Hello all,

We sell build-it-yourself science kits to a large chain of museum shops. They want a wooden model of a six-wheeled planetary rover that drives itself in the sun, with a camera head and an arm to pose by hand. We expect to sell 20,000 a year. The chain reopens our price every January, and the kit has to sit in the middle of their gift shelf, so cost matters in every piece you add.

Our customers are fourteen and over. They build at a table, without glue or special tools. The kit ships in a box measuring 260 x 180 x 45 mm inside. Built, with its arm lowered for display, it must fit a case 220 mm long, 120 wide and 130 high, and weigh no more than 150 g.

Please use the resin-coated solar panel that we already buy. It is 60 x 27 x 3.5 mm, gives 2 V and 0.22 W in full sun, and has its solder pads underneath. We don't want a battery. In full sun the rover should make at least 75 mm/s on a level floor and climb an even slope of 8°. Ridges and dips of 1 mm, such as the joints between floorboards, must not leave it spinning its wheels.

Whatever the owner poses must stay put, also after a winter in a heated room. The panel should tilt from within 10° of level to at least 60°, to face a low sun. The head should turn all the way round and nod 20° up and down. The tip of the arm should reach the floor, but it needn't pick anything up.

Could you send us a design with your reasons, and tell us plainly where it falls short?

Kind regards

**Design reasoning**

**What the sun has to push**

At the 150 g limit, an 8° slope pulls back with 0.150 x 9.81 x sin 8° = 0.20 N. On wheels of 16 mm radius that is 3.3 N mm at the axle. I allow 1 N mm for rolling and bearings, so the drive must give about 4.3 N mm. At 75 mm/s the wheels turn at 45 rpm.

The panel gives 0.22 W. A flat RF-300 solar motor takes 2 V x 55 mA = 0.11 W, half of that, which leaves a reserve for weak sun. I take 0.15 N mm at 3,500 rpm for it, an estimate still to be tested.

**How many gear stages**

Each stage is 10 teeth into 40, at about 90% efficiency.

- Two stages (16 to 1) give 0.15 x 16 x 0.81 = 1.9 N mm, less than half of what the slope asks.
- Four stages (256 to 1) turn the wheels at 14 rpm, or 23 mm/s, which is too slow.
- Three stages (64 to 1) give 0.15 x 64 x 0.73 = 7 N mm at 55 rpm, or 92 mm/s.

Wooden gears would suit the kit, but teeth strong enough in thin plywood need a module of about 1. A 40-tooth wheel is then some 42 mm across, more than the 32 mm road wheel beside it. I use module 0.5 in injection-moulded acetal: a pinion, two identical compound gears and an axle gear. Stalled, the axle takes about 19 N mm, so the last mesh carries 19 / 10 = 1.9 N. Over a 3 mm face that is 1.9 / (3 x 0.5 x 0.2) = 6 MPa, which is little for acetal.

The gears run between two plywood frames 16 mm apart. With them, loose washers fill that room except for 0.4 mm of float, so the builder sets nothing by eye. The centres are cut at 12.6 mm, 0.1 over nominal, because the load closes the meshes by the play of the bores.

**Six hubs, but four that carry**

The centre of mass lies an estimated 15 mm ahead of the middle axle, and the front hubs are 77.5 mm ahead of it. The middle wheels therefore carry 1 - 15 / 77.5 = 80% of the weight. Driving them on an 8° slope needs a friction coefficient of about 0.17. Driving the front pair would need about 0.7, so the middle axle is driven.

With six rigid hubs, a 1 mm dip under the middle wheels would leave them hanging between front and rear. A true rocking suspension cures this, but adds pivots and pieces. I let only the rear pins float in upright slots, 0.5 mm down and 2 mm up. The driven wheels then stay loaded over 2 mm under the rear wheels, or in a dip of 2 x 77.5 / 119 = 1.3 mm. The side links look like a suspension, but are fixed to the body by two through shafts.

The axle is 2 mm steel. The gear frame's face is 30 mm from the wheel's middle, so the bending stress is 0.59 N x 30 / 0.785 mm³ = 23 MPa. The walls have 2.6 mm holes, which the axle touches only when someone leans on the rover or presses a wheel on.

**One sheet for 197 pieces**

All wooden plates are 2 mm plywood. Each side carries twelve layers outside the wall: two links, eight spacers and two caps. With the shafts' ends, they make the rover 109 mm wide. The same stack in 3 mm sheet would make it at least 133 mm, too wide for the case.

The plates are laser-cut, on five press-out sheets of 230 x 160 mm whose nesting isn't drawn yet. A router would round the corners of the mortises and could not enter the 0.4 mm slits that the posed joints need. Mortises are 0.09 mm tight, about as much as the beam strays, so each batch is set by a sample. Tenons have chamfered tips. Many tabs in open notches end in a small head that laps the mating plate.

Each wheel is two spoked discs between two notched rings, pinned by three beech dowels. The plain discs roll, so the notches don't make it bump. A square polyethylene sleeve keys the discs to the shaft, and polyethylene retainers push on at the ends. Shafts and pins are nickel-plated steel.

**Joints that stay where a hand leaves them**

A plain tight hole won't do for the shoulder: 0.09 mm of grip is lost to the laser's stray or to one dry winter. Instead the turning plate has a leaf cut from its own rim, whose finger is set 0.25 mm into the dowel. The dowel itself is held between flats and cannot turn. At an estimated 8.6 N a leaf and a friction coefficient of 0.4, two leaves hold 2 x 2 x 8.6 x 0.4 x 1.25 = 17 N mm, or 6 in the loosest kit. The arm's 6 g, 39 mm out, asks 2.3. Head tilt and antenna work in the same way. At the head pan the leaf is in the deck, and the dowel turns with the mast.

Elbow, panel and side flaps use a flat tab in a round hole, 0.2 mm tight across its corners. These parts are light, but their hold is still to be worked out. The arm's wrist is rigid, since it lifts nothing.

**Panel and leads**

The panel sits on foam tape on a tray that tilts between two pairs of struts. Panel and motor are supplied soldered together, so there is no plug. Both 0.9 mm leads are pinched in a 0.75 mm slit in the tray, which keeps pull and tilt off the solder. They hang in a loop behind the rear wall and lie in slots open at the top, because a wired set can't be threaded through holes. A knot inside the rear wall, not yet in the model, will protect the motor's tags.

**Building it**

The panel goes on its tray first, then the gearbox is closed around its gears. The motor's pinion is wider than its boss, so the shaft is lowered down a slot in the frame and the boss slid 3.5 mm home. The gearbox and cross plates stand in the right wall, and the left wall closes them. Belly plate, rear wall, front plate with arm, link shafts, deck and panel follow. Links and wheels come last. The middle wheels come off again with their retainers; for the others, the outer link comes off first. To reach the gears properly, the body has to be opened.

**Against the brief**

- Display size: met, 197 x 109 x 117 mm with the arm lowered, against 220 x 120 x 130.
- Mass: 130 g by estimate, within the limit of 150 g, but still to be weighed.
- Box: 10 mm of sheets and the 24.4 mm motor stack to 34.4 of the 45 mm, and 230 x 160 lies within 260 x 180. Met if the plates do fit on five sheets.
- No glue: met, apart from self-adhesive tape under the panel, which you have yet to allow.
- No special tools: pressing the gears on by hand is to be tested; if it takes a press, they must come fitted.
- Panel, no battery: met. Shade stops the rover.
- Speed: 92 mm/s calculated, to be tested in the sun.
- 8° slope: 7 N mm calculated against 4.3 needed, to be tested with the motor's true torque.
- 1 mm ridges and dips: the driven wheels stay loaded, but climbing a sharp ridge needs a friction coefficient of 0.37. To be tested; if the middle wheels slip, they need rubber tyres.
- Panel tilt: met, 5° to 90° against 10° to 60°, towards the rear only.
- Head: met, all round, and about 23° each way against 20°.
- Arm to the floor: met, with the shoulder 27° down from its display pose.
- Poses that stay: to be tested through a dry winter. Elbow, panel and flaps have no spring to take up wear; if they slacken, they must get leaves too.
- Price: not costed. 100,000 laser-cut sheets a year and the gear moulds must be quoted before release.

Three weak spots stay open. A sudden change of slope above about 3° lifts the driven wheels, so a ramp needs a gentle foot; for a sharp 8° one, the rear slots must reach 41.5 x tan 8° = 5.8 mm up. With the elbow half folded, the shoulder rises only about 26°, because the arm's stay meets the nose, which needs a slot there. And the front plate has a web of only 1 mm between two slots; the floor's slot must move aside.

design.py (build123d, millimetres) builds the pieces and their assembly, and ends with product, the parts list, where each made piece names the folder of its shop programs. Its other words: bodies: what moves as one, the first standing still; joins: how the copies of a body hold; joints: a tree, each at 0 in the pose drawn; holds_by: the pair that keeps a setting, or hand, or load; lifted: off the floor for this move; stops: copies that meet at the end of a range; loops: pins that close a linkage; couples: gears, screws, belts and cables; rolls: how it runs on the floor; cables: drawn only; order: each copy with the way it comes from, and how far; show: about six seconds of the product at work; along: threaded on before the wire is fixed; yearly: how many are made in a year; spec: the ratings, loads, sizes and flows of such a product; drives: what moves each axis; tools: tool points with their payload; tolerances: datums, sizes and fits that matter, by piece. Part 1 of 2:

FILE: design.py
"""Wooden solar rover: a plywood kit whose wooden pieces are pushed together without glue. x forward, y left, z up."""

import math

from build123d import *


def at(x, y, turn=0):
    """A place and a direction in a flat view."""
    return Pos(x, y) * Rot(0, 0, turn)


def step(start, length, angle):
    """The point that lies length away from start, at that angle."""
    return start[0] + length * math.cos(math.radians(angle)), start[1] + length * math.sin(math.radians(angle))


# ---- Stock and fits
PLY = 2.0  # measured for each batch of sheet; every slot follows it
GRIP = 0.09  # mortises, notches and eyes are this much tight; the laser strays by as much, so each batch is set by a sample
CORNER_GRIP = 0.2  # a flat tab in a round hole, or a dowel between flats: they bed in along four lines, by twice the laser's stray
# The sprung eye of a posed joint. Its set is a share of the rim's radius; small eyes have slimmer leaves, which take up the laser's stray
LEAF_W, NECK_LEAF_W, ANTENNA_LEAF_W = 2, 1.2, 1
LEAF_SET, LEAF_SWEEP, FINGER_W, SLIT = 1 / 24, 155, 1.2, 0.4
SEAM_W, SEAM_DEPTH = 0.15, 0.3  # engraved
PLAY = 0.1  # between plates that are set by hand along their dowel
GAP = 0.3  # between pieces whose spacing mortises fix
LEAD = 0.3  # chamfer on the tip of a tenon
LAP, HEAD = 0.3, 0.6  # a tab in an open notch has a head, which laps its mate and stands this proud of it
SHAFT_D, SHAFT_CHAMFER = 2.0, 0.2
RUNNING_D = SHAFT_D + 0.2  # waxed
PUSH_GRIP = 0.02  # goes in with a thumb; for pieces that are captive once fitted
CLEAR_D = SHAFT_D + 2 * GAP  # a shaft passes without bearing
PINION_BORE, SLEEVE_BORE = SHAFT_D - 0.06, SHAFT_D - 0.09  # in acetal, and in soft polyethylene
PINION_BORE_BAND = 0.035  # either way: its grip alone carries the motor's torque
DOWEL_D = 2.5
LAYER = PLY + PLAY  # pitch of the plates in a posed joint
SHEET = Plane.XY.offset(-PLY / 2)  # every plate lies evenly about its own middle plane
FACE = Plane.XY.offset(PLY / 2)
UP, AFT, DOWN, FORE = 0, 90, 180, -90  # the way that a tenon points in its sketch
SIDES = (-1, 1)  # right, left

# ---- Wheels
WHEEL_R, WHEEL_Y = 16, 36
REAR_HUB, AXLE, FRONT_HUB = (-38.5, WHEEL_R), (3, WHEEL_R), (80.5, WHEEL_R)
# The rover stands on its middle and front wheels. The rear pins float in upright slots, so that their wheels roll by their own weight
# and take none off the driven pair: over 2 mm under the rear wheels, 3.7 under the front ones, or a hollow of 1.3
REAR_TRAVEL = (-0.5, 2)
TREADS, RING_BORE_R, WHEEL_DOWEL_R = 18, 11.3, 12.8
TREAD_NOTCH = [(15, -0.9), (15, 0.9), (16.5, 1.6), (16.5, -1.6)]
SPOKE_WINDOW = [(4.4, 0, 0.5), (10.2, -3.6, 0.5), (11, 0, 8), (10.2, 3.6, 0.5)]
HUB_R = 4.4
SLEEVE, SLEEVE_L = 4, 2 * PLY  # square sleeve
RETAINER_R, RETAINER_H = 3.2, 2.5
FLOAT = 0.2  # end float, a side
PIN_KNURL = 13  # along the middle of each idler pin, under its sleeve and washers; the pins are drawn smooth
HUB_FACES = (WHEEL_Y - 2 * PLY, WHEEL_Y + 3 * PLY)  # the retainers are pushed home against the hub washers
AXLE_L = 2 * (HUB_FACES[1] + RETAINER_H + SHAFT_CHAMFER)  # a driven wheel is on when its retainer is flush with the chamfer
FRONT_PIN_L, REAR_PIN_L = 20.5, 22

# ---- Body
INNER = 25  # half the width between the walls
OUTER = INNER + PLY
DECK_TOP = 66
DECK_X = (-26, 52)
DECK_TABS = [(-7.6, 4), (24, 8.2), (41.3, 8.2)]  # x, width
DECK_REAR_TAB = (-23.75, 4.5)
RAKE = 24  # nose and rear wall lean back alike
NOSE, STERN = at(64, 48.2, RAKE), at(-23, 57, RAKE)  # on their front faces
NOSE_H, NOSE_MID = 19.6, 9.8
NOSE_FINGER, NOSE_ROOT, GRILLE_TAB = 4, 5, 3.7
GRILLE_SLOTS = [(13, 21.4), (9.8, 18.6), (6.6, 15.8)]  # height, length
LAMP_ROWS = [(14, 16.4, 2), (11.2, 15.2, 3), (8.4, 14, 3), (5.6, 12.8, 3)]  # height, first y, holes
LAMP_PITCH, LAMP_HOLE_D = 3.1, 1.6
MASK_WINDOW = [(9, 2.3), (7.7, 4), (14, 16.4)]
LAMP_WINDOW = [(10.2, 4.5), (20.2, 4.5), (22.5, 7), (22.5, 12.8), (20.2, 15), (15.7, 15)]
LAMP_SEAM = [MASK_WINDOW[-1], (16.5, 17.2), (20.4, 17.2), (24.2, 14.2), (24.2, 5.2), (20.4, MASK_WINDOW[0][1]), MASK_WINDOW[0]]  # round each lamp's cover
LAMP_SEAMS = [[(side * y, height) for y, height in LAMP_SEAM] for side in SIDES]
FRONT_X, FRONT_Z, FRONT_TAB = 62.5, (30, 46.5), (38.5, 6)
LAMP, LAMP_R, LAMP_KEY = (18, 40), 5.2, 5
FLOOR_X, FLOOR_Z, FLOOR_TENON = (46, FRONT_X - PLY), 32.8, (54, 6)
BELLY_X, BELLY_Z, BELLY_TAB = (15.5, 24), 15, (18.5, 4)
GLACIS, GLACIS_L = at(35.5, 25, 35), 19
TIE, TIE_W = (4.5, 62.5), 7
REAR_BULKHEAD_X, FRONT_BULKHEAD_X = -9, 25
BULKHEAD_Z = (21, DECK_TOP - PLY)
BULKHEAD_TENON = 5
REAR_BULKHEAD_TENONS, FRONT_BULKHEAD_TENONS = (34, 47), (37, 55)
STERN_HALVING, STERN_TOP = 4, 9.8
EAR_HALVING, EAR_KEY_V, EAR_KEY_Y = 13, 8.5, 38.4
STERN_OUTLINE = [(INNER, -16), (INNER, -1), (33, -1), (40.4, 2), (40.4, 10.6), (38.6, 13), (37.8, 18), (36.5, 19.5), (29.5, 19.5), (26, 14), (INNER, STERN_TOP)]
WALL_OUTLINE = [
    (-31, 62.5), (-30.5, 53, 1), (-19, 41), (-13, 39), (-10, 37.5), (-10, 25), (-14, 20.5), (-42.5, 20.5, 4), (-42.5, 12, 4), (-8, 12), (-3, 9, 3), (8, 9, 3),
    (14.5, BELLY_Z), (26, BELLY_Z), (47, FRONT_Z[0]), (FRONT_X, FRONT_Z[0]), (FRONT_X, 47), (54, DECK_TOP), (-28, DECK_TOP),
]
FIN_X, FIN_TENON = (42.3, 49.4), (58, 6)
FIN_OUTLINE = [(OUTER, 47.5), (32, 47.5), (39, 60.5, 1), (38.6, 62.5, 1), (33, 63.9, 4), (OUTER, 63.8)]
FLAP_PIVOT, FLAP_OUT = (29.8, 61.3), 5  # y and z; degrees
LUG_X, LUG_TENON = (-11, 33.4), (60, 4)
LUG_OUTLINE = [(OUTER, 55.5), (31.4, 57.5, 2), (33.3, 60, 2), (33.2, 63, 2), (30.4, 65.8, 2), (OUTER, 65.8)]
FLAP_X = (LUG_X[0] + PLY / 2 + GAP, LUG_X[1] - PLY / 2 - GAP)
FLAP_OUTLINE = [
    (FLAP_X[0], -7), (-8, -9.6), (7.3, -12.3), (14.8, -12.3), (22.7, -13, 2), (30.4, -9.6), (30.7, -2.5), (FLAP_X[1], -1.5), (FLAP_X[1], 2.3),
    (18.3, 2.3), (16.3, 1.8), (8, 1.8), (6.3, 2.3), (-8.2, 2.3), (FLAP_X[0], 1.4),
]
LOUVRES, LOUVRE_TOP, LOUVRE_PITCH = (8.2, 11, 11.2, 11.2), (-0.7, -0.1), 2.4
LOUVRE_W = 1.45
VENT, VENT_R, VENT_BAR = (22.5, -5.3), 3.8, 1.5

# ---- Side links
REAR_SHAFT, FRONT_SHAFT = (-15.6, 49.2), (48.4, 38.2)
SPACERS, CAPS = 8, 2
FRONT_SPACER_R, REAR_SPACER_R = 6.7, 5.5
INNER_LINK_Y = OUTER + PLY / 2
OUTER_LINK_Y = INNER_LINK_Y + (SPACERS + 1) * PLY
CAP_FACE = OUTER_LINK_Y + (CAPS + 0.5) * PLY
LINK_SHAFT_L = 2 * (CAP_FACE + RETAINER_H + 1)  # with sheet 0.1 over size, each retainer still grips on 2.2
BUMPER, BUMPER_TAB = at(100, 25, 18), 4.4  # on its front face
BUMPER_CORNER = [(11, 4.5), (8, 7.2), (1.6, 7.2), (1, 6), (0, 6)]
LINK_OUTLINE = [
    (-19, 54.9, 5), (-44.2, 14, 3.6), (-37.5, 10.8, 3.6), (-13, 43.6), (10, 40.8), (41, 34.8, 6), (79.5, 11.2, 6),
    (101, 17.8), (98.5, 26.5), (81.4, 21.4, 3), (52.3, 44.6, 5),
]
LINK_SLOTS = [
    [(-5.7, 46), (13, 43.6), (17.7, 45.2), (17.7, 46.5), (-5.5, 49.3)],
    [(21.3, 41.5), (38, 38), (39.5, 40.5), (38.7, 43.3), (26, 45), (21.3, 42.6)],
    [(55.3, 30.5), (63, 25.7), (67.7, 26.7), (67.5, 27.9), (58.3, 35.1)],
    [(66.4, 23.5), (74.8, 18.5), (76.5, 20.8), (69.4, 25), (66.6, 24.4)],
    [(85, 16.2), (88.3, 17.3), (89, 20.3), (84.2, 18.8)],
    [(90.3, 18.2), (95.3, 19.7), (94.2, 22.3), (91.3, 21.3)],
    [(-35.5, 23.5), (-33.5, 22.3), (-19.3, 41.5), (-22.5, 43)],
]

# ---- Drive: three spur stages, 64 to 1
MODULE, PINION_TEETH, WHEEL_TEETH, SHIFT, BACKLASH, PRESSURE_ANGLE = 0.5, 10, 40, 0.25, 0.04, 20
ROOT_FILLET, HUB_FILLET = 0.12, 0.6
STAGE = WHEEL_TEETH / PINION_TEETH
CENTRES = MODULE * (PINION_TEETH + WHEEL_TEETH) / 2
MESH_ANGLES = (52, 128, 60)  # from each wheel to the pinion that drives it
MESH_SLACK = 0.1  # driving forward, the teeth's forces close the upper meshes by the play of the bores, and the rover's weight closes the lowest
SECOND_GEAR = step(AXLE, CENTRES + MESH_SLACK, MESH_ANGLES[0])
FIRST_GEAR = step(SECOND_GEAR, CENTRES + MESH_SLACK, MESH_ANGLES[1])
MOTOR = step(FIRST_GEAR, CENTRES + MESH_SLACK, MESH_ANGLES[2])
GEAR_HUB_R, GEAR_HUB_L, GEAR_FACE, GEAR_PINION_L, GEAR_BORE = 1.8, 4.8, 2, 4.8, SHAFT_D + 0.1
COMPOUND_L = GEAR_HUB_L + GEAR_FACE + GEAR_PINION_L
GATE_POCKET_R, GATE_POCKET_DEPTH = 1.6, 0.5  # keeps the gate's stub below the end that the gear runs on
# Each gear and its loose washers fill the room between the frames, but for the float; the gear shafts end flush with both frames
GEAR_WASHERS, AXLE_WASHERS, GEAR_WASHER_R = 2, 3, 4
GEAR_ROOM = COMPOUND_L + GEAR_WASHERS * PLY + 2 * FLOAT
GEAR_SHAFT_L = GEAR_ROOM + 2 * PLY
MOTOR_Y, CRADLE_Y = 6, 13
FRAME_FACES = (MOTOR_Y - PLY - GEAR_ROOM, MOTOR_Y - PLY)
FRAME_Y = (FRAME_FACES[0] - PLY / 2, FRAME_FACES[1] + PLY / 2)
FRAME_X = (REAR_BULKHEAD_X + PLY / 2, FRONT_BULKHEAD_X - PLY / 2)
FRAME_TOP = TIE[1] - PLY / 2
FRAME_TENONS, FRAME_TENON = (28, 48), 6
FIRST_GEAR_Y = FRAME_FACES[1] - FLOAT
SECOND_GEAR_Y = FRAME_FACES[0] + FLOAT + COMPOUND_L
GUARD_Z, GUARD_X, GUARD_R = 5, 14.5, 9  # the frames reach below the axle gear
# The axle's collar stops its gear and runs against the right frame. The gear's bore clears the wheels' knurls, and only the crests of its own seat bite
COLLAR_D, COLLAR_L, SEAT_D, AXLE_GEAR_FACE = 3.2, 1, 2.2, 3
AXLE_GEAR_BORE = SEAT_D - 0.05
COLLAR_Y = FRAME_FACES[0] + FLOAT + COLLAR_L  # the face that the gear stops on
COLLAR_OUTLINE = [
    (SHAFT_D / 2, COLLAR_Y - COLLAR_L), (COLLAR_D / 2, COLLAR_Y - COLLAR_L, 0.2), (COLLAR_D / 2, COLLAR_Y, 0.2), (SEAT_D / 2, COLLAR_Y),
    (SEAT_D / 2, COLLAR_Y + AXLE_GEAR_FACE), (SHAFT_D / 2, COLLAR_Y + AXLE_GEAR_FACE + LEAD),
]
AXLE_GEAR_Y = FRAME_FACES[1] - AXLE_WASHERS * PLY - FLOAT
AXLE_HUB_L = AXLE_GEAR_Y - COLLAR_Y - AXLE_GEAR_FACE
# Straight knurls, y from and to: the gear's seat, and a fine one (2.1 over its crests) under each inner hub washer and sleeve. They are drawn smooth
AXLE_KNURLS = [(COLLAR_Y, COLLAR_Y + AXLE_GEAR_FACE), *[(side * HUB_FACES[0], side * (WHEEL_Y + SLEEVE_L / 2)) for side in SIDES]]
MOTOR_D, MOTOR_L, MOTOR_BOSS_D, MOTOR_SHAFT_L, MOTOR_TAG_X, MOTOR_TAG_L = 24.4, 12.3, 6.2, 10, 4, 2  # 300-size can motor
PINION_FACE, CRADLE_RIB_R = 3.5, 0.8
MOTOR_SLIDE = 3.5  # the pinion is wider than the boss's seat: the motor's shaft is lowered down a slot, and the boss then slid home by this much
PINION_Y = MOTOR_Y - MOTOR_SHAFT_L + PINION_FACE  # flush with the shaft's end
KEEPER_Y, KEEPER_Z, KEEPER_W = MOTOR_Y + MOTOR_L + GAP + PLY / 2, 39, 9
# Panel and motor come wired together, so the leads are laid into open slots, which the deck and the rack then close
LEAD_D, LEAD_SLOT_W = 0.9, 1.6
JAM_W, JAM_L, JAM_Y, SOLDER_Y = LEAD_D - 0.15, 12, 5, 1.5  # a slit in the tray pinches both leads, so that neither pull nor tilt reaches the solder
STERN_LEADS, BULKHEAD_LEADS = (-3, 2), (20, 57)
LOOP_X, LOOP_Z, LOOP_R = -34.5, 46, 3.5  # the leads hang in a loop behind the rear wall, long enough to lift the panel's struts over the ears

# ---- Mast and head
MAST, HEAD_PAN = (40.2, -15.1), -45
NECK_Z = 86.5
MAST_LEAF_R = 6  # in the deck, under the mast's base
MAST_FOOT = DECK_TOP + 2 * PLY
MAST_TENON_X, MAST_TENON = 4.2, 2.6
MAST_PLATES = {"base": (9.7, 7.5), "step": (8.6, 6.6)}  # radius, half width
UPRIGHT_OUTLINE = [(6.2, 0), (4, 4.2, 3), (3.4, 13), (4.4, 15, 2), (4.5, 18, 2), (6.2, 20, 1), (6.2, 22)]  # its top corners stop the head
NECK_R, NECK_TENON, NECK_Y = 4.5, 6, LAYER + PLY + GAP
HEAD_HALF, HEAD_H, HEAD_LIFT = 12, 18, 7.5
HEAD_FRONT_TABS, HEAD_FRONT_TAB = (-4.9, 4.9), 3.8
HEAD_SIDE_TABS, HEAD_SIDE_TAB = (-6.6, 0, 6.6), 4.2
HEAD_FINGERS = [(1.5, 3), (8.8, 3.6), (16.5, 3)]  # height, width
HEAD_REAR_X, HEAD_BACK_X, HEAD_BACK_TENON = -10.6, -7.5, 8
LENS_Z, LENS_D, LENS_L, LENS_DOME, LENS_RING_R, BEZEL_TEETH = 8.4, 8, 7, 1, 5.7, 8
AERIAL_X, AERIAL_TENON = -3, 4
AERIAL_OUTLINE = [(0, 0), (-3, 4.6, 0.8), (-6.6, 4.6, 0.8), (-6, 0)]

# ---- Deck fittings
BOX_Y, BOX_HALF, BOX_TOP = 16, 7, 77.5
BOX_X, BOX_LID_TAB, BOX_SIDE_TENON, BOX_FRONT_TAB, BOX_END_TENON = (33.8, 47), (40.7, 7.5), (40, 6), (70.9, 2.8), 5
BOX_NEAR_OUTLINE = [(32.7, DECK_TOP), (49, DECK_TOP), (49, 69.5), (48, 69.5), (48, 72.3), (50, 72.3), (50, BOX_TOP), (35.3, BOX_TOP), (35, 74.5), (32.7, 73.5), (31.3, 71.3), (32.5, 69.5)]
BOX_FAR_OUTLINE = [(32.7, DECK_TOP), (46, DECK_TOP), (46, 72.3), (50, 72.3), (50, BOX_TOP), (32.7, BOX_TOP)]
BOX_LID_OUTLINE = [(30, 0), (30, 4.5), (32, BOX_HALF), (49.6, BOX_HALF), (49.6, 0)]
BOX_EYE_Z, BOX_EYE_R = 70.7, 3.6
BOX_LOUVRE, BOX_LOUVRE_PITCH = [(32.9, -0.3), (33.3, -0.5), (41.2, -0.5), (41.6, -0.3), (41.6, 0.3), (41.2, 0.5), (33.3, 0.5), (32.9, 0.3), (32.9, -0.3)], 1.6
BOX_LOUVRES = [[(x, BOX_EYE_Z + 0.5 + z + k * BOX_LOUVRE_PITCH) for x, z in BOX_LOUVRE] for k in (-1, 0, 1)]
BOX_VENTS = [[(42.2 + k, side * 2.7), (42.2 + k, side * 5.7)] for side in SIDES for k in range(5)]
RACK_Y, RACK_HALF, RACK_DOWELS, RACK_TENON = -10, 4, (9.6, -20), (-11.5, 29)
RACK_BASE_OUTLINE = [(-33, 0), (-33, 8), (-28, 13), (-17, 13), (-13, 9), (8, 9), (12.3, 7.7), (12.3, 0)]
RACK_OUTLINE = [(-27, 68), (3.8, 68), (3.8, 69), (-4.5, 73.7), (-8.3, 75.3), (-13, 83), (-24.6, 83, 1.5), (-26.6, 81, 1.5)]
RACK_WINDOWS = [
    [(-24.3, 75.5, 0.6), (-17.8, 75.5, 0.6), (-15.3, 79, 0.6), (-16.3, 80.6, 0.6), (-24.3, 80.6, 0.6)],
    [(-24.3, 68.6), (-8, 68.6), (-8, 69.4), (-10.5, 70.8), (-14.7, 76), (-17, 73.3), (-24.3, 73.3)],
]
TILES, TILE_L, TILE_FINGER = (at(-10, 79.2, -55), at(-0.9, 72.5, -32)), 8, 3  # on their top faces
ANTENNA, ANTENNA_R, ANTENNA_PIVOT_Z, ANTENNA_TENON = (-15, 12), 8, 74.2, 5
ANTENNA_FOOT, ANTENNA_CHEEK_Y = DECK_TOP + 2 * PLY, 1.5 * PLY + GAP
BLADE, BLADE_TENON = at(4.4, 11.4, -25), 3  # on its top face, from the pivot
POST_OUTLINE = [(3.9, 0), (4, 6.5, 2), (6, 9), (1.6, 11), (1.2, 7.8, 2), (-2, 4.5, 2), (-3.9, 0)]
BLADE_OUTLINE = [(-8.6, 0), (-8.6, 1.8, 1.4), (-3.6, 2), (-2, 4.8, 1), (1, 5, 1), (5.5, 2.8, 3), (11.5, 2.3), (13.7, 3.2), (14.5, 0)]
HATCH, HATCH_KEY = (3.8, 13), 7.5
HATCH_OUTLINE = [(7.8, 0), (7.8, 5.4, 1), (0, 4.8), (-7.6, 6.2, 1), (-7.6, 0)]
LEVER, LEVER_L, LEVER_R = (21.6, 3), 19.5, (3.8, 2.2)

# ---- Panel
PANEL_PIVOT, PANEL_TILT = (-34.7, 82.4), 15
STRUT_Y = 31  # inner face of the inner strut
TRAY_X, TRAY_TAB, TRAY_LEADS = (-18, 9.5), 4, (-1, STERN_LEADS[0])
PANEL_SIZE, PANEL_X, PAD_SIZE, PAD_Y = (27, 60, 3.5), -6, (22, 18, 1), 18
STRUT_OUTLINE = [
    (-49.4, 82), (-48.3, 80.7), (-41, 81.2), (-35.3, 76, 2), (-35.5, 72), (-30.5, 59.6), (-27, 58.5), (-23.6, 58.4), (-22.1, 60.8), (-21.6, 64.5, 2),
    (-23.4, 68.5), (-29.6, 77, 2), (-29.6, 82.3), (-26.2, 83), (-26, 86.5), (-31, 87.3, 3), (-49, 83.7),
]
KEY_L = 11

# ---- Arm: it turns at shoulder and elbow. Two pegs hold the tool on the forearm, so the wrist is rigid.
# The tool side and its strut are one plate, and so are the forearm and its horn.
SHOULDER = (73.3, 43)
UPPER_L, UPPER_ANGLE = 28, 34
FORE_L, FORE_ANGLE = 33.5, -56.5
LUG_L, LUG_ANGLE = 12.5, 60  # from the shoulder to the lugs' eye
# The lugs swing freely on a dowel of the upper arms, behind the brackets. Their knee with the stay is never within 32 degrees of straight
LUG_PIVOT, LUG_PIVOT_R = step(SHOULDER, 4.7, 10), 2.7
LUG_RELIEF, LUG_RELIEF_R = step(LUG_PIVOT, 5.8, 137), 3  # clears the shoulder's dowel as the elbow straightens
HORN_L, HORN_ANGLE = 10, 120
BELL_L, BELL_ANGLE = 9.2, 35
ELBOW = step(SHOULDER, UPPER_L, UPPER_ANGLE)
WRIST = step(ELBOW, FORE_L, FORE_ANGLE)
LUG_EYE, HORN_EYE, STRUT_TOP = step(SHOULDER, LUG_L, LUG_ANGLE), step(ELBOW, HORN_L, HORN_ANGLE), step(ELBOW, BELL_L, BELL_ANGLE)
STAY_HEEL, HEEL_R = step(ELBOW, 4.5, 180), 1.8  # it meets the elbow's spacer and ends the elbow's travel
PEGS, PEG_W, PEG_L = (ELBOW, STRUT_TOP, WRIST), 2.5, 10
KNEE, SADDLE, STRUT_FOOT, TOOL_HEEL = (101.3, 57.5), (97.6, 68, 12), (122, 38), (120, 37)
CROOK = [(94.3, 54.8), (99.4, 52.6, 6), (102.5, 47.5)]  # blends the elbow's boss into the forearm
SHOULDER_R, UPPER_R, ELBOW_R, BOSS_R, EYE_R, STRUT_R = 6, 3.9, 4.5, 3.6, 3.2, 2.9
UPPER_ROOT = [(0, 5.8), (11, 5.1, 1), (12.6, 3.5)]
BRACKET_Y, BRACKET_FOOT = 3 * LAYER, (69.3, 6.5)
BRACKET_TAIL = (39.5, 9)  # z and height; the front link shaft passes freely through it, and keeps a pull on the arm from drawing the front plate
SHELF_Z, SHELF_TENON, SHELF_NOSE = 35.7, 6, (76.5, 79, 4.5)
SOLE, SOLE_TENON = at(118.5, 28, 10), (11, 8)  # on its top face
TOOL_OUTLINE = [(115, 27.2), (141, 31.9), (140.8, 35.2, 1), (139, 36.9, 1), (136.3, 35.7), (134.3, 37), (134, 39.2, 1), (132.5, 40.3, 1), (127, 39.7), (122, 40.3), (116, 35)]
TOOL_WINDOW = [(122.8, 31.1, 0.4), (133.8, 33, 0.4), (130.3, 36.3, 1), (127.3, 36, 1), (122.2, 32.2, 0.4)]
SOLE_OUTLINE = [(0.6, 0), (1.2, 6.6), (5.6, 11), (8.4, 14.4), (11.6, 13.7), (11.2, 10.4), (13.9, 12.8), (19.3, 11), (18, 7.5), (18.5, 6), (22.7, 5.2, 1), (23.7, 0)]


# ---- Features of the flat pieces; each draws in the sketch that is open
def outline(points, mode=Mode.ADD):
    """A polygon; a third number rounds that corner."""
    with BuildSketch(mode=Mode.PRIVATE) as flat:
        Polygon(*[p[:2] for p in points], align=None)
        for x, y, radius in (p for p in points if len(p) == 3):
            fillet(flat.vertices().sort_by_distance((x, y, 0))[0], radius)
    add(flat.sketch, mode=mode)


def left_and_right(half):
    """An outline that is symmetric about the sketch's y axis."""
    return half + [(-p[0], *p[1:]) for p in reversed(half) if p[0]]


def both_sides(half):
    """An outline that is symmetric about the sketch's x axis."""
    return half + [(p[0], -p[1], *p[2:]) for p in reversed(half) if p[1]]


def panel(x0, x1, y0, y1, mode=Mode.ADD):
    with Locations(((x0 + x1) / 2, (y0 + y1) / 2)):
        Rectangle(abs(x1 - x0), abs(y1 - y0), mode=mode)


def disc(centre, radius, mode=Mode.ADD):
    with Locations(centre):
        Circle(radius, mode=mode)


def holes(diameter, *centres):
    with Locations(*centres):
        Circle(diameter / 2, mode=Mode.SUBTRACT)


def eyes(*centres):
    """Holes that grip a dowel."""
    holes(DOWEL_D - GRIP, *centres)


def free_eyes(*centres):
    """Holes that swing freely on a dowel."""
    holes(DOWEL_D + 2 * PLAY, *centres)


def socket(centre):
    """A round hole whose four narrow flats keep the dowel of a posed joint from turning."""
    with BuildSketch(mode=Mode.PRIVATE) as cut:
        Circle((DOWEL_D - PUSH_GRIP) / 2)
        Rectangle(DOWEL_D - CORNER_GRIP, DOWEL_D - CORNER_GRIP, mode=Mode.INTERSECT)
    with Locations(centre):
        add(cut.sketch, mode=Mode.SUBTRACT)


def sprung_eye(centre, radius, way, leaf=LEAF_W, hand=1, inside=False):
    """An eye that turns on a dowel and stays where it is set. The rim of that radius is cut free as a curved leaf, whose finger comes from that way
    and presses the dowel into its seat. The finger is drawn as cut, into the dowel. Inside a plate, a second slit frees the leaf."""
    half, under = FINGER_W / 2, radius - leaf - SLIT / 2
    start = math.degrees(math.asin((half + SLIT / 2) / under))
    with BuildSketch(mode=Mode.PRIVATE) as cut:
        Circle((DOWEL_D - PUSH_GRIP) / 2)
        panel(0, radius + SLIT / 2, -hand * half, -hand * (half + SLIT))
        panel(0, step((0, 0), under, start)[0], hand * half, hand * (half + SLIT))
        for arc_r, first in [(under, start), (radius + SLIT / 2, -start * under / radius)][:1 + inside]:
            SlotArc(Edge.make_three_point_arc(*[step((0, 0), arc_r, hand * a) for a in (first, LEAF_SWEEP / 2, LEAF_SWEEP)]), SLIT)
        panel(DOWEL_D / 2 - radius * LEAF_SET, under, -half, half, Mode.SUBTRACT)
    with Locations(at(*centre, way)):
        add(cut.sketch, mode=Mode.SUBTRACT)


def rear_slot():
    """The rear pin floats in it."""
    low, high = REAR_TRAVEL
    with Locations(at(REAR_HUB[0], REAR_HUB[1] + (low + high) / 2, 90)):
        SlotOverall(high - low + SHAFT_D, RUNNING_D, mode=Mode.SUBTRACT)


def seams(lines):
    """The grooves that the beam leaves along these lines."""
    for line in lines:
        for a, b in zip(line, line[1:]):
            with Locations(at((a[0] + b[0]) / 2, (a[1] + b[1]) / 2, math.degrees(math.atan2(b[1] - a[1], b[0] - a[0])))):
                SlotCenterToCenter(math.dist(a, b), SEAM_W)


def round_mortise(centre, tab):
    """A round hole that grips the corners of a flat tab."""
    holes(math.hypot(tab, PLY) - CORNER_GRIP, centre)


def bar(a, radius_a, b, radius_b):
    """A link with a round end about each of two points."""
    angle = math.degrees(math.atan2(b[1] - a[1], b[0] - a[0]))
    flare = math.degrees(math.acos((radius_a - radius_b) / math.dist(a, b)))
    corners = [step(a, radius_a, angle + flare), step(a, radius_a, angle - flare), step(b, radius_b, angle - flare), step(b, radius_b, angle + flare)]
    with BuildSketch(mode=Mode.PRIVATE) as flat:
        with BuildLine():
            ThreePointArc(corners[0], step(a, -radius_a, angle), corners[1])
            Line(corners[1], corners[2])
            ThreePointArc(corners[2], step(b, radius_b, angle), corners[3])
            Line(corners[3], corners[0])
        make_face()
    add(flat.sketch)


def tenon(x, y, way, width, length=PLY):
    """A tenon with a chamfered tip, standing on the edge at x, y."""
    with Locations(at(x, y, way)):
        outline(left_and_right([(width / 2, -LEAD), (width / 2, length - LEAD), (width / 2 - LEAD, length)]))


def headed_tab(x, y, way, width):
    """A tab for an open notch: its head laps the far face of its mate."""
    half = width / 2
    with Locations(at(x, y, way)):
        outline(left_and_right([(half, -LEAD), (half, PLY), (half + LAP, PLY), (half + LAP, PLY + HEAD - LEAD), (half, PLY + HEAD)]))


def mortise(x, y, length, turn=0, plates=1):
    """A slot that is tight on the thickness of the sheet and, since that varies, on the width of its tenon."""
    with Locations(at(x, y, turn)):
        Rectangle(length - GRIP, plates * PLY - GRIP, mode=Mode.SUBTRACT)


def notch(x, y, length, turn=0):
    """An open notch that is tight on the width of its tab."""
    with Locations(at(x, y, turn)):
        Rectangle(length - GRIP, PLY, mode=Mode.SUBTRACT)


def lead_slot(leads, edge):
    """Takes the two leads one above the other; it is open at the upper edge."""
    y, height = leads
    with Locations(at(y, edge, 90)):
        SlotOverall(2 * (edge - height + LEAD_SLOT_W), LEAD_SLOT_W, mode=Mode.SUBTRACT)


def knurled_disc(radius, notches, width, depth):
    Circle(radius)
    with PolarLocations(radius, notches):
        outline(both_sides([(-depth, width / 2 - depth / 2), (depth, width / 2 + depth / 2)]), Mode.SUBTRACT)


def gear_teeth(teeth, shift):
    """An involute spur gear with a tooth on +x."""
    pitch, alpha = MODULE * teeth / 2, math.radians(PRESSURE_ANGLE)
    base, root, tip = pitch * math.cos(alpha), pitch + MODULE * (shift - 1.25), pitch + MODULE * (shift + 1)
    thick = MODULE * (math.pi / 2 + 2 * shift * math.tan(alpha)) - BACKLASH

    def half_angle(radius):
        roll = math.acos(min(base / radius, 1))
        return math.degrees(thick / (2 * pitch) + math.tan(alpha) - alpha - math.tan(roll) + roll)

    foot = max(base, root)
    with BuildLine() as rim:
        for k in range(teeth):
            mid, gap = 360 * k / teeth, 180 / teeth
            for side in (-1, 1):
                flank = [step((0, 0), r, mid + side * half_angle(r)) for r in (foot, (foot + tip) / 2, tip)]
                ThreePointArc(*flank)
                if foot > root:
                    Line(step((0, 0), root, mid + side * half_angle(root)), flank[0])
            ThreePointArc(*[step((0, 0), tip, mid + side * half_angle(tip)) for side in (-1, 0, 1)])
            ThreePointArc(*[step((0, 0), root, mid + gap + side * (gap - half_angle(root))) for side in (-1, 0, 1)])
    blank = make_face(rim.edges())
    fillet([v for v in blank.vertices() if math.hypot(v.X, v.Y) < root + 0.01], ROOT_FILLET)


# ---- Body
def make_side_wall():
    with BuildPart() as piece:
        with BuildSketch(SHEET):
            outline(WALL_OUTLINE)
            with Locations(NOSE):
                panel(-PLY, PLY, 0, NOSE_H + PLY, Mode.SUBTRACT)
                for side in SIDES:
                    panel(-2 * PLY, 0, NOSE_MID + side * NOSE_ROOT / 2, NOSE_MID + side * (NOSE_ROOT / 2 + GRILLE_TAB), Mode.SUBTRACT)
                headed_tab(-PLY, NOSE_MID, FORE, NOSE_FINGER)
            with Locations(STERN):
                mortise(-PLY / 2, STERN_HALVING + 5, 10, 90)
            for x, width in DECK_TABS:
                notch(x, DECK_TOP - PLY / 2, width)
            panel(DECK_X[0] - PLY, DECK_REAR_TAB[0] + DECK_REAR_TAB[1] / 2, DECK_TOP - PLY, DECK_TOP, Mode.SUBTRACT)
            notch(FRONT_X - PLY / 2, *FRONT_TAB, 90)
            mortise(FLOOR_TENON[0], FLOOR_Z, FLOOR_TENON[1])
            notch(BELLY_TAB[0], BELLY_Z + PLY / 2, BELLY_TAB[1])
            notch(REAR_BULKHEAD_X, REAR_BULKHEAD_TENONS[0], BULKHEAD_TENON, 90)
            mortise(REAR_BULKHEAD_X, REAR_BULKHEAD_TENONS[1], BULKHEAD_TENON, 90)
            for z in FRONT_BULKHEAD_TENONS:
                mortise(FRONT_BULKHEAD_X, z, BULKHEAD_TENON, 90)
            with Locations(GLACIS):
                mortise(PLY, 0, BULKHEAD_TENON)
            mortise(*TIE, TIE_W)
            for x in FIN_X:
                mortise(x, *FIN_TENON, 90)
            for x in LUG_X:
                mortise(x, *LUG_TENON, 90)
            holes(SHAFT_D - PUSH_GRIP, REAR_SHAFT, FRONT_SHAFT)
            holes(CLEAR_D, AXLE)  # the axle runs in the gear frames; the walls only catch it when it is pressed on
            rear_slot()
        extrude(amount=PLY)
    return piece.part


def make_deck():
    with BuildPart() as piece:
        with BuildSketch(SHEET):
            panel(*DECK_X, -INNER, INNER)
            for side, way in zip(SIDES, (DOWN, UP)):
                for x, width in DECK_TABS:
                    headed_tab(x, side * INNER, way, width)
                tenon(DECK_REAR_TAB[0], side * INNER, way, DECK_REAR_TAB[1])
                mortise(ANTENNA[0], ANTENNA[1] + side * ANTENNA_CHEEK_Y, ANTENNA_TENON)
            sprung_eye(MAST, MAST_LEAF_R, 180, inside=True)
            eyes(LEVER, *[(x, RACK_Y) for x in RACK_DOWELS])
            mortise(*HATCH, HATCH_KEY)
            mortise(BOX_SIDE_TENON[0], BOX_Y - BOX_HALF - PLY / 2, BOX_SIDE_TENON[1])
            for x in BOX_X:
                mortise(x, BOX_Y, BOX_END_TENON, 90)
        extrude(amount=PLY)
    return piece.part


def make_grille():
    with BuildPart() as piece:
        with BuildSketch(SHEET):
            panel(-INNER, INNER, 0, NOSE_H)
            for side, way in zip(SIDES, (AFT, FORE)):
                for end in SIDES:
                    tenon(side * INNER, NOSE_MID + end * (NOSE_ROOT + GRILLE_TAB) / 2, way, GRILLE_TAB)
                holes(LAMP_HOLE_D, *[(side * (y + k * LAMP_PITCH), height) for height, y, count in LAMP_ROWS for k in range(count)])
            for height, length in GRILLE_SLOTS:
                with Locations((0, height)):
                    outline(left_and_right([(length / 2 - 0.7, -0.8), (length / 2, 0.8)]), Mode.SUBTRACT)
        extrude(amount=PLY)
    return piece.part


def make_nose_mask():
    with BuildPart() as piece:
        with BuildSketch(SHEET):
            panel(-OUTER, OUTER, 0, NOSE_H)
            outline(left_and_right(MASK_WINDOW), Mode.SUBTRACT)
            for side in SIDES:
                outline([(side * y, height) for y, height in LAMP_WINDOW], Mode.SUBTRACT)
                notch(side * (INNER + PLY / 2), NOSE_MID, NOSE_FINGER, 90)
        extrude(amount=PLY)
        with BuildSketch(FACE):
            seams(LAMP_SEAMS)
        extrude(amount=-SEAM_DEPTH, mode=Mode.SUBTRACT)
    return piece.part


def make_front_plate():
    with BuildPart() as piece:
        with BuildSketch(SHEET):
            panel(-INNER, INNER, *FRONT_Z)
            for side, way in zip(SIDES, (AFT, FORE)):
                tenon(side * INNER, FRONT_TAB[0], way, FRONT_TAB[1])
                mortise(side * LAMP[0], LAMP[1], LAMP_KEY)
                mortise(side * BRACKET_Y, *BRACKET_TAIL, 90)
            mortise(0, SHELF_Z, SHELF_TENON)
            mortise(0, FLOOR_Z, FLOOR_TENON[1])
        extrude(amount=PLY)
    return piece.part


def make_lamp_ring():
    with BuildPart() as piece:
        with BuildSketch(SHEET):
            knurled_disc(LAMP_R, 8, 1.6, 0.6)
            round_mortise((0, 0), LAMP_KEY)
        extrude(amount=PLY)
    return piece.part


def make_lamp_key():
    with BuildPart() as piece:
        with BuildSketch(SHEET):
            tenon(0, 0, FORE, LAMP_KEY, 3 * PLY)
            tenon(0, 0, AFT, LAMP_KEY)
        extrude(amount=PLY)
    return piece.part


def make_floor():
    with BuildPart() as piece:
        with BuildSketch(SHEET):
            panel(*FLOOR_X, -INNER, INNER)
            for side, way in zip(SIDES, (DOWN, UP)):
                tenon(FLOOR_TENON[0], side * INNER, way, FLOOR_TENON[1])
            tenon(FLOOR_X[1], 0, FORE, FLOOR_TENON[1])
        extrude(amount=PLY)
    return piece.part


def make_belly_plate():
    with BuildPart() as piece:
        with BuildSketch(SHEET):
            panel(*BELLY_X, -INNER, INNER)
            panel(BELLY_X[0], BELLY_TAB[0], *FRAME_Y, Mode.SUBTRACT)  # clears the second gear
            for side, way in zip(SIDES, (DOWN, UP)):
                headed_tab(BELLY_TAB[0], side * INNER, way, BELLY_TAB[1])
        extrude(amount=PLY)
    return piece.part


def make_glacis():
    with BuildPart() as piece:
        with BuildSketch(SHEET):
            Rectangle(GLACIS_L, 2 * INNER)
            for side, way in zip(SIDES, (DOWN, UP)):
                tenon(PLY, side * INNER, way, BULKHEAD_TENON)
        extrude(amount=PLY)
    return piece.part


def make_tie_bar():
    with BuildPart() as piece:
        with BuildSketch(SHEET):
            Rectangle(TIE_W + 2 * PLY, 2 * INNER)
            for side, way in zip(SIDES, (DOWN, UP)):
                tenon(0, side * INNER, way, TIE_W)
        extrude(amount=PLY)
    return piece.part


def bulkhead(tenons, leads=None):
    with BuildPart() as piece:
        with BuildSketch(SHEET):
            panel(-INNER, INNER, *BULKHEAD_Z)
            for side, way in zip(SIDES, (AFT, FORE)):
                for z in tenons:
                    tenon(side * INNER, z, way, BULKHEAD_TENON)
            for y in FRAME_Y:
                for z in FRAME_TENONS:
                    mortise(y, z, FRAME_TENON, 90)
            mortise(CRADLE_Y, FRAME_TENONS[1], FRAME_TENON, 90)
            mortise(KEEPER_Y, KEEPER_Z, FRAME_TENON, 90)
            if leads:
                lead_slot(leads, BULKHEAD_Z[1])
        extrude(amount=PLY)
    return piece.part


def make_rear_bulkhead():
    return bulkhead(REAR_BULKHEAD_TENONS, BULKHEAD_LEADS)


def make_front_bulkhead():
    return bulkhead(FRONT_BULKHEAD_TENONS)


def make_rear_wall():
    with BuildPart() as piece:
        with BuildSketch(SHEET):
            outline(left_and_right(STERN_OUTLINE))
            for side in SIDES:
                mortise(side * (INNER + PLY / 2), STERN_HALVING - 11, 22, 90)
                mortise(side * (STRUT_Y + PLY), EAR_HALVING + 5, 10, 90, plates=2)
                mortise(side * (EAR_KEY_Y + PLY), EAR_KEY_V, 2 * PLY)
            lead_slot(STERN_LEADS, STERN_TOP)
        extrude(amount=PLY)
    return piece.part


def make_fin():
    with BuildPart() as piece:
        with BuildSketch(SHEET):
            outline(FIN_OUTLINE)
            tenon(OUTER, FIN_TENON[0], AFT, FIN_TENON[1])
        extrude(amount=PLY)
    return piece.part


def make_flap_lug():
    with BuildPart() as piece:
        with BuildSketch(SHEET):
            outline(LUG_OUTLINE)
            tenon(OUTER, LUG_TENON[0], AFT, LUG_TENON[1])
            round_mortise(FLAP_PIVOT, PLY)
        extrude(amount=PLY)
    return piece.part


def make_side_flap():
    with BuildPart() as piece:
        with BuildSketch(SHEET):
            outline(FLAP_OUTLINE)
            for x, way in zip(FLAP_X, (AFT, FORE)):
                tenon(x, 0, way, PLY)
            for k, length in enumerate(LOUVRES):
                with Locations((LOUVRE_TOP[0], LOUVRE_TOP[1] - k * LOUVRE_PITCH)):
                    SlotOverall(length, LOUVRE_W, mode=Mode.SUBTRACT)
            with Locations(VENT):
                Circle(VENT_R, mode=Mode.SUBTRACT)
                with GridLocations(0, 2 * VENT_BAR, 1, 2):
                    Rectangle(2 * VENT_R, VENT_BAR)
        extrude(amount=PLY)
    return piece.part


# ---- Side links and wheels
def make_side_link():
    with BuildPart() as piece:
        with BuildSketch(SHEET):
            outline(LINK_OUTLINE)
            with Locations(BUMPER):
                panel(-PLY, 2 * PLY, -10, 10, Mode.SUBTRACT)
                headed_tab(-PLY, 0, FORE, BUMPER_TAB)
            for slot in LINK_SLOTS:
                outline([(*p, 0.3) for p in slot], Mode.SUBTRACT)
            holes(SHAFT_D - PUSH_GRIP, REAR_SHAFT, FRONT_SHAFT)
            holes(RUNNING_D, FRONT_HUB)
            rear_slot()
        extrude(amount=PLY)
    return piece.part


def make_bumper():
    with BuildPart() as piece:
        with BuildSketch(SHEET):
            outline(both_sides([(BUMPER_CORNER[0][0], 0)] + left_and_right(BUMPER_CORNER)))
            for side in SIDES:
                notch(side * (OUTER_LINK_Y - INNER_LINK_Y) / 2, 0, BUMPER_TAB, 90)
                notch(side * (OUTER_LINK_Y - INNER_LINK_Y + PLY) / 2, 0, BUMPER_TAB, 90)
        extrude(amount=PLY)
    return piece.part


def spacer(radius):
    with BuildPart() as piece:
        with BuildSketch(SHEET):
            knurled_disc(radius, 8, 2, 0.7)
            holes(SHAFT_D - PUSH_GRIP, (0, 0))
        extrude(amount=PLY)
    return piece.part


def make_front_spacer():
    return spacer(FRONT_SPACER_R)


def make_rear_spacer():
    return spacer(REAR_SPACER_R)


def make_tread_ring():
    with BuildPart() as piece:
        with BuildSketch(SHEET):
            Circle(WHEEL_R)
            Circle(RING_BORE_R, mode=Mode.SUBTRACT)
            with PolarLocations(0, TREADS, 180 / TREADS):
                outline(TREAD_NOTCH, Mode.SUBTRACT)
            with PolarLocations(RING_BORE_R + 0.5, 9):
                Circle(1)
            with PolarLocations(WHEEL_DOWEL_R, 3):
                Circle(2.6)
                eyes((0, 0))
        extrude(amount=PLY)
    return piece.part


def make_spoke_disc():
    with BuildPart() as piece:
        with BuildSketch(SHEET):
            Circle(WHEEL_R)
            with PolarLocations(0, 6, 30):
                outline(SPOKE_WINDOW, Mode.SUBTRACT)
            with PolarLocations(WHEEL_DOWEL_R, 3):
                eyes((0, 0))
            Rectangle(SLEEVE - GRIP, SLEEVE, mode=Mode.SUBTRACT)
        extrude(amount=PLY)
    return piece.part


def make_hub_washer():
    with BuildPart() as piece:
        with BuildSketch(SHEET):
            Circle(HUB_R)
            with PolarLocations(HUB_R + 0.8, 8, 22.5):
                Circle(1.2, mode=Mode.SUBTRACT)
            holes(SHAFT_D - GRIP, (0, 0))
        extrude(amount=PLY)
    return piece.part


def make_square_sleeve():
    with BuildPart() as piece:
        Box(SLEEVE, SLEEVE, SLEEVE_L)
        chamfer(piece.edges().filter_by(Plane.XY), LEAD)
        Hole(SLEEVE_BORE / 2)
    return piece.part


def make_retainer():
    with BuildPart() as piece:
        with BuildSketch(Plane.XZ):
            bore = SLEEVE_BORE / 2
            outline([(bore + LEAD, 0), (RETAINER_R, 0), (RETAINER_R - 0.3, RETAINER_H, 0.8), (bore, RETAINER_H), (bore, LEAD)])
        revolve(axis=Axis.Z)
    return piece.part


def shaft(length):
    with BuildPart() as piece:
        Cylinder(SHAFT_D / 2, length)
        chamfer(piece.edges().filter_by(GeomType.CIRCLE), SHAFT_CHAMFER)
    return piece.part


def make_axle():
    """Its z points to the left."""
    with BuildPart() as piece:
        add(shaft(AXLE_L))
        with BuildSketch(Plane.XZ):  # collar and gear seat
            outline(COLLAR_OUTLINE)
        revolve(axis=Axis.Z)
    return piece.part


def make_link_shaft():
    return shaft(LINK_SHAFT_L)


def make_front_pin():
    return shaft(FRONT_PIN_L)


def make_rear_pin():
    return shaft(REAR_PIN_L)


def make_gear_shaft():
    return shaft(GEAR_SHAFT_L)


def dowel(length):
    with BuildPart() as piece:
        Cylinder(DOWEL_D / 2, length)
    return piece.part


def make_dowel_4():
    return dowel(4)


def make_dowel_6():
    return dowel(6)


def make_dowel_8():
    return dowel(8)


def make_dowel_10():
    return dowel(10)


def make_dowel_12():
    return dowel(12)


def make_dowel_14():
    return dowel(14)


# ---- Drive
def make_gear_frame():
    with BuildPart() as piece:
        with BuildSketch(SHEET):
            rear, front = FRAME_X
            outline([(rear, GUARD_Z, GUARD_R), (GUARD_X, GUARD_Z, GUARD_R), (GUARD_X, BULKHEAD_Z[0], 2), (front, BULKHEAD_Z[0]), (front, FRAME_TOP), (rear, FRAME_TOP)])
            for x, way in zip(FRAME_X, (AFT, FORE)):
                for z in FRAME_TENONS:
                    tenon(x, z, way, FRAME_TENON)
            holes(RUNNING_D, AXLE)
            holes(SHAFT_D - GRIP, FIRST_GEAR, SECOND_GEAR)
            holes(MOTOR_BOSS_D - PUSH_GRIP, MOTOR)
            panel(MOTOR[0] - CLEAR_D / 2, MOTOR[0] + CLEAR_D / 2, MOTOR[1], FRAME_TOP, Mode.SUBTRACT)
        extrude(amount=PLY)
    return piece.part


def make_gear_washer():
    with BuildPart() as piece:
        with BuildSketch(SHEET):
            Circle(GEAR_WASHER_R)
            holes(RUNNING_D, (0, 0))
        extrude(amount=PLY)
    return piece.part


def make_motor_cradle():
    with BuildPart() as piece:
        with BuildSketch(SHEET):
            panel(*FRAME_X, MOTOR[1] - MOTOR_D / 2 - 3, FRAME_TOP)
            for x, way in zip(FRAME_X, (AFT, FORE)):
                tenon(x, FRAME_TENONS[1], way, FRAME_TENON)
            holes(MOTOR_D - PUSH_GRIP, MOTOR)
            with Locations(MOTOR), PolarLocations((MOTOR_D - CORNER_GRIP) / 2 + CRADLE_RIB_R, 3, 90):  # crush ribs, which keep the can from turning
                Circle(CRADLE_RIB_R)
        extrude(amount=PLY)
    return piece.part


def make_motor_keeper():
    """Lies across the back of the can, under its tags, and keeps the pinion in mesh."""
    with BuildPart() as piece:
        with BuildSketch(SHEET):
            panel(*FRAME_X, KEEPER_Z - KEEPER_W / 2, KEEPER_Z + KEEPER_W / 2)
            for x, way in zip(FRAME_X, (AFT, FORE)):
                tenon(x, KEEPER_Z, way, FRAME_TENON)
        extrude(amount=PLY)
    return piece.part


def make_pinion():
    with BuildPart() as piece:
        with BuildSketch():
            gear_teeth(PINION_TEETH, SHIFT)
        extrude(amount=PINION_FACE)
        Hole(PINION_BORE / 2)
    return piece.part


def hubbed_wheel(hub, face):
    with BuildPart() as piece:
        with BuildSketch(Plane.XY.offset(hub)):
            gear_teeth(WHEEL_TEETH, -SHIFT)
        extrude(amount=face)
        Cone(GEAR_HUB_R - 0.05, GEAR_HUB_R, hub, align=(Align.CENTER, Align.CENTER, Align.MIN))
        fillet(piece.faces().filter_by(GeomType.CONE)[0].edges().sort_by(Axis.Z)[-1], HUB_FILLET)
    return piece.part


def make_compound_gear():
    with BuildPart() as piece:
        add(hubbed_wheel(GEAR_HUB_L, GEAR_FACE))
        with BuildSketch(Plane.XY.offset(GEAR_HUB_L + GEAR_FACE)):
            gear_teeth(PINION_TEETH, SHIFT)
        extrude(amount=GEAR_PINION_L)
        with Locations((0, 0, COMPOUND_L)):
            CounterBoreHole(GEAR_BORE / 2, GATE_POCKET_R, GATE_POCKET_DEPTH)
    return piece.part

def make_axle_gear():
    """The solid wheel grips the seat; the thin hub is only a distance piece, clear of the axle."""
    with BuildPart() as piece:
        add(hubbed_wheel(AXLE_HUB_L, AXLE_GEAR_FACE))
        Hole(AXLE_GEAR_BORE / 2)
    return piece.part


def make_motor():
    with BuildPart() as piece:
        Cylinder(MOTOR_D / 2, MOTOR_L, align=(Align.CENTER, Align.CENTER, Align.MAX))
        fillet(piece.edges().filter_by(GeomType.CIRCLE), 0.6)
        Cylinder(MOTOR_BOSS_D / 2, 1.7, align=(Align.CENTER, Align.CENTER, Align.MIN))
        with Locations((-MOTOR_TAG_X, 0, -MOTOR_L), (MOTOR_TAG_X, 0, -MOTOR_L)):
            Box(0.4, 1.8, MOTOR_TAG_L, align=(Align.CENTER, Align.CENTER, Align.MAX))
        Cylinder(SHAFT_D / 2 + 0.02, 2 * (MOTOR_L - 1), mode=Mode.SUBTRACT)
    return piece.part


def make_motor_rotor():
    with BuildPart() as piece:
        with BuildSketch(Plane.XY.offset(1.1 - MOTOR_L)):
            Circle(SHAFT_D / 2)
        extrude(amount=MOTOR_L - 1.1 + MOTOR_SHAFT_L)
        chamfer(piece.edges().sort_by(Axis.Z)[-1], SHAFT_CHAMFER)
    return piece.part


# ---- Mast and head
def mast_plate(radius, half):
    with BuildPart() as piece:
        with BuildSketch(SHEET):
            Circle(radius)
            Rectangle(2 * radius, 2 * half - 2.6, mode=Mode.INTERSECT)
            RectangleRounded(radius + 2, 2 * half, 0.6)
            for side in SIDES:
                for end in SIDES:
                    mortise(end * MAST_TENON_X, side * LAYER, MAST_TENON)
            socket((0, 0))
        extrude(amount=PLY)
    return piece.part


def make_mast_base():
    return mast_plate(*MAST_PLATES["base"])


def make_mast_step():
    return mast_plate(*MAST_PLATES["step"])


def make_mast_upright():
    with BuildPart() as piece:
        with BuildSketch(SHEET):
            outline(left_and_right(UPRIGHT_OUTLINE))
            for end in SIDES:
                tenon(end * MAST_TENON_X, 0, DOWN, MAST_TENON, 2 * PLY - FLOAT)
            socket((0, NECK_Z - MAST_FOOT))
        extrude(amount=PLY)
    return piece.part


def make_washer():
    with BuildPart() as piece:
        with BuildSketch(SHEET):
            Circle(EYE_R)
            socket((0, 0))
        extrude(amount=PLY)
    return piece.part


def make_neck_cheek():
    with BuildPart() as piece:
        with BuildSketch(SHEET):
            Circle(NECK_R)
            panel(-NECK_R, NECK_R, 0, HEAD_LIFT)
            tenon(0, HEAD_LIFT, UP, NECK_TENON)
            sprung_eye((0, 0), NECK_R, -LEAF_SWEEP, NECK_LEAF_W)
        extrude(amount=PLY)
    return piece.part


def head_tabs():
    """The tabs that the head's top and floor share."""
    for y in HEAD_FRONT_TABS:
        headed_tab(HEAD_HALF - PLY, y, FORE, HEAD_FRONT_TAB)
    for side, way in zip(SIDES, (DOWN, UP)):
        for x in HEAD_SIDE_TABS:
            headed_tab(x, side * (HEAD_HALF - PLY), way, HEAD_SIDE_TAB)


def make_head_top():
    with BuildPart() as piece:
        with BuildSketch(SHEET):
            inside = HEAD_HALF - PLY
            outline(both_sides([(inside, inside), (-12.3, inside, 1.5), (-12.3, 5.5, 3), (-9, 2.5, 3)]))
            head_tabs()
            mortise(AERIAL_X, 0, AERIAL_TENON)
        extrude(amount=PLY)
    return piece.part


def make_head_floor():
    with BuildPart() as piece:
        with BuildSketch(SHEET):
            inside = HEAD_HALF - PLY
            panel(HEAD_REAR_X, inside, -inside, inside)
            head_tabs()
            for side in SIDES:
                mortise(0, side * NECK_Y, NECK_TENON)
        extrude(amount=PLY)
    return piece.part


def make_head_side():
    with BuildPart() as piece:
        with BuildSketch(SHEET):
            panel(HEAD_REAR_X, HEAD_HALF - PLY, 0, HEAD_H)
            for z, width in HEAD_FINGERS:
                tenon(HEAD_HALF - PLY, z, FORE, width)
            for x in HEAD_SIDE_TABS:
                for z in (PLY / 2, HEAD_H - PLY / 2):
                    notch(x, z, HEAD_SIDE_TAB)
            mortise(HEAD_BACK_X, HEAD_H / 2, HEAD_BACK_TENON, 90)
        extrude(amount=PLY)
    return piece.part


def make_head_face():
    with BuildPart() as piece:
        with BuildSketch(SHEET):
            panel(-HEAD_HALF, HEAD_HALF, 0, HEAD_H)
            for y in HEAD_FRONT_TABS:
                for z in (PLY / 2, HEAD_H - PLY / 2):
                    notch(y, z, HEAD_FRONT_TAB)
            for side in SIDES:
                for z, width in HEAD_FINGERS:
                    panel(side * (HEAD_HALF - PLY), side * HEAD_HALF, z - width / 2, z + width / 2, Mode.SUBTRACT)
            holes(LENS_D - GRIP, (0, LENS_Z))
        extrude(amount=PLY)
    return piece.part


def make_head_back():
    with BuildPart() as piece:
        with BuildSketch(SHEET):
            inside = HEAD_HALF - PLY
            panel(-inside, inside, PLY, HEAD_H - PLY)
            for side, way in zip(SIDES, (AFT, FORE)):
                tenon(side * inside, HEAD_H / 2, way, HEAD_BACK_TENON)
        extrude(amount=PLY)
    return piece.part


def make_lens_ring():
    with BuildPart() as piece:
        with BuildSketch(SHEET):
            Circle(LENS_RING_R)
            holes(LENS_D - GRIP, (0, 0))
        extrude(amount=PLY)
    return piece.part


def make_lens_bezel():
    with BuildPart() as piece:
        with BuildSketch(SHEET):
            Circle(LENS_RING_R)
            with PolarLocations(LENS_RING_R, BEZEL_TEETH):
                RectangleRounded(2, 1.6, 0.5)
            holes(LENS_D - GRIP, (0, 0))
        extrude(amount=PLY)
    return piece.part


def make_lens():
    with BuildPart() as piece:
        with BuildSketch(Plane.XZ):
            with BuildLine():
                rim, pole = (LENS_D / 2, LENS_L - LENS_DOME), (0, LENS_L)
                Polyline(pole, (0, 0), (LENS_D / 2, 0), rim)
                TangentArc(pole, rim, tangent=(1, 0))
            make_face()
        revolve(axis=Axis.Z)
    return piece.part


def make_aerial():
    with BuildPart() as piece:
        with BuildSketch(SHEET):
            outline(AERIAL_OUTLINE)
            tenon(AERIAL_X, 0, DOWN, AERIAL_TENON)
        extrude(amount=PLY)
    return piece.part


# ---- Deck fittings
def make_box_near_side():
    with BuildPart() as piece:
        with BuildSketch(SHEET):
            outline(BOX_NEAR_OUTLINE)
            tenon(BOX_SIDE_TENON[0], DECK_TOP, DOWN, BOX_SIDE_TENON[1])
            notch(BOX_LID_TAB[0], BOX_TOP - PLY / 2, BOX_LID_TAB[1])
            notch(BOX_X[1], *BOX_FRONT_TAB, 90)
        extrude(amount=PLY)
        with BuildSketch(FACE):
            seams(BOX_LOUVRES)
        extrude(amount=-SEAM_DEPTH, mode=Mode.SUBTRACT)
    return piece.part


def make_box_far_side():
    with BuildPart() as piece:
        with BuildSketch(SHEET):
            outline(BOX_FAR_OUTLINE)
            notch(BOX_LID_TAB[0], BOX_TOP - PLY / 2, BOX_LID_TAB[1])
        extrude(amount=PLY)
    return piece.part


def make_box_front():
    with BuildPart() as piece:
        with BuildSketch(SHEET):
            panel(-BOX_HALF, BOX_HALF, DECK_TOP, BOX_TOP - PLY)
            tenon(0, DECK_TOP, DOWN, BOX_END_TENON)
            tenon(-BOX_HALF, BOX_FRONT_TAB[0], AFT, BOX_FRONT_TAB[1])
            eyes((0, BOX_EYE_Z))
        extrude(amount=PLY)
    return piece.part


def make_box_back():
    with BuildPart() as piece:
        with BuildSketch(SHEET):
            panel(-BOX_HALF, BOX_HALF, DECK_TOP, BOX_TOP - PLY)
            tenon(0, DECK_TOP, DOWN, BOX_END_TENON)
            tenon(0, BOX_TOP - PLY, UP, BOX_END_TENON)
        extrude(amount=PLY)
    return piece.part


def make_box_lid():
    with BuildPart() as piece:
        with BuildSketch(SHEET):
            outline(both_sides(BOX_LID_OUTLINE))
            for side, way in zip(SIDES, (DOWN, UP)):
                headed_tab(BOX_LID_TAB[0], side * BOX_HALF, way, BOX_LID_TAB[1])
            mortise(BOX_X[0], 0, BOX_END_TENON, 90)
        extrude(amount=PLY)
        with BuildSketch(FACE):
            seams(BOX_VENTS)
        extrude(amount=-SEAM_DEPTH, mode=Mode.SUBTRACT)
    return piece.part


def make_box_eye():
    with BuildPart() as piece:
        with BuildSketch(SHEET):
            Circle(BOX_EYE_R)
            eyes((0, 0))
        extrude(amount=PLY)
    return piece.part


def make_rack_base():
    with BuildPart() as piece:
        with BuildSketch(SHEET):
            outline(both_sides(RACK_BASE_OUTLINE))
            for side in SIDES:
                mortise(RACK_TENON[0], side * RACK_HALF, RACK_TENON[1])
                panel(-29, -26, side * 6.6, side * 9.6, Mode.SUBTRACT)
            eyes(*[(x, 0) for x in RACK_DOWELS])
        extrude(amount=PLY)
    return piece.part


def make_rack_frame():
    with BuildPart() as piece:
        with BuildSketch(SHEET):
            outline(RACK_OUTLINE)
            tenon(RACK_TENON[0], DECK_TOP + PLY, DOWN, RACK_TENON[1])
            for window in RACK_WINDOWS:
                outline(window, Mode.SUBTRACT)
            with Locations(*TILES):
                panel(-TILE_L / 2, TILE_L / 2, -PLY, PLY, Mode.SUBTRACT)
                tenon(0, -PLY, UP, TILE_FINGER)
        extrude(amount=PLY)
    return piece.part


def make_rack_tile():
    with BuildPart() as piece:
        with BuildSketch(SHEET):
            Rectangle(TILE_L, 2 * (RACK_HALF + PLY / 2 + HEAD))
            for side in SIDES:
                notch(0, side * RACK_HALF, TILE_FINGER)
                notch(0, side * (RACK_HALF + PLY / 2), TILE_FINGER - 2 * LAP)
        extrude(amount=PLY)
    return piece.part


def make_antenna_disc():
    with BuildPart() as piece:
        with BuildSketch(SHEET):
            Circle(ANTENNA_R)
            for side in SIDES:
                mortise(0, side * ANTENNA_CHEEK_Y, ANTENNA_TENON)
        extrude(amount=PLY)
    return piece.part


def make_antenna_cheek():
    with BuildPart() as piece:
        with BuildSketch(SHEET):
            height = ANTENNA_PIVOT_Z - ANTENNA_FOOT
            Circle(height)
            panel(-height, height, -height, 0)
            tenon(0, -height, DOWN, ANTENNA_TENON, 3 * PLY)
            socket((0, 0))
        extrude(amount=PLY)
    return piece.part


def make_antenna_post():
    with BuildPart() as piece:
        with BuildSketch(SHEET):
            outline(POST_OUTLINE)
            Circle(POST_OUTLINE[0][0])
            with Locations(BLADE):
                panel(-5, 5, -PLY, PLY, Mode.SUBTRACT)
                tenon(0, -PLY, UP, BLADE_TENON, 2 * PLY)
            sprung_eye((0, 0), POST_OUTLINE[0][0], -LEAF_SWEEP, ANTENNA_LEAF_W)
        extrude(amount=PLY)
    return piece.part


def make_antenna_blade():
    with BuildPart() as piece:
        with BuildSketch(SHEET):
            outline(both_sides(BLADE_OUTLINE))
            mortise(0, 0, BLADE_TENON, plates=2)
        extrude(amount=PLY)
    return piece.part
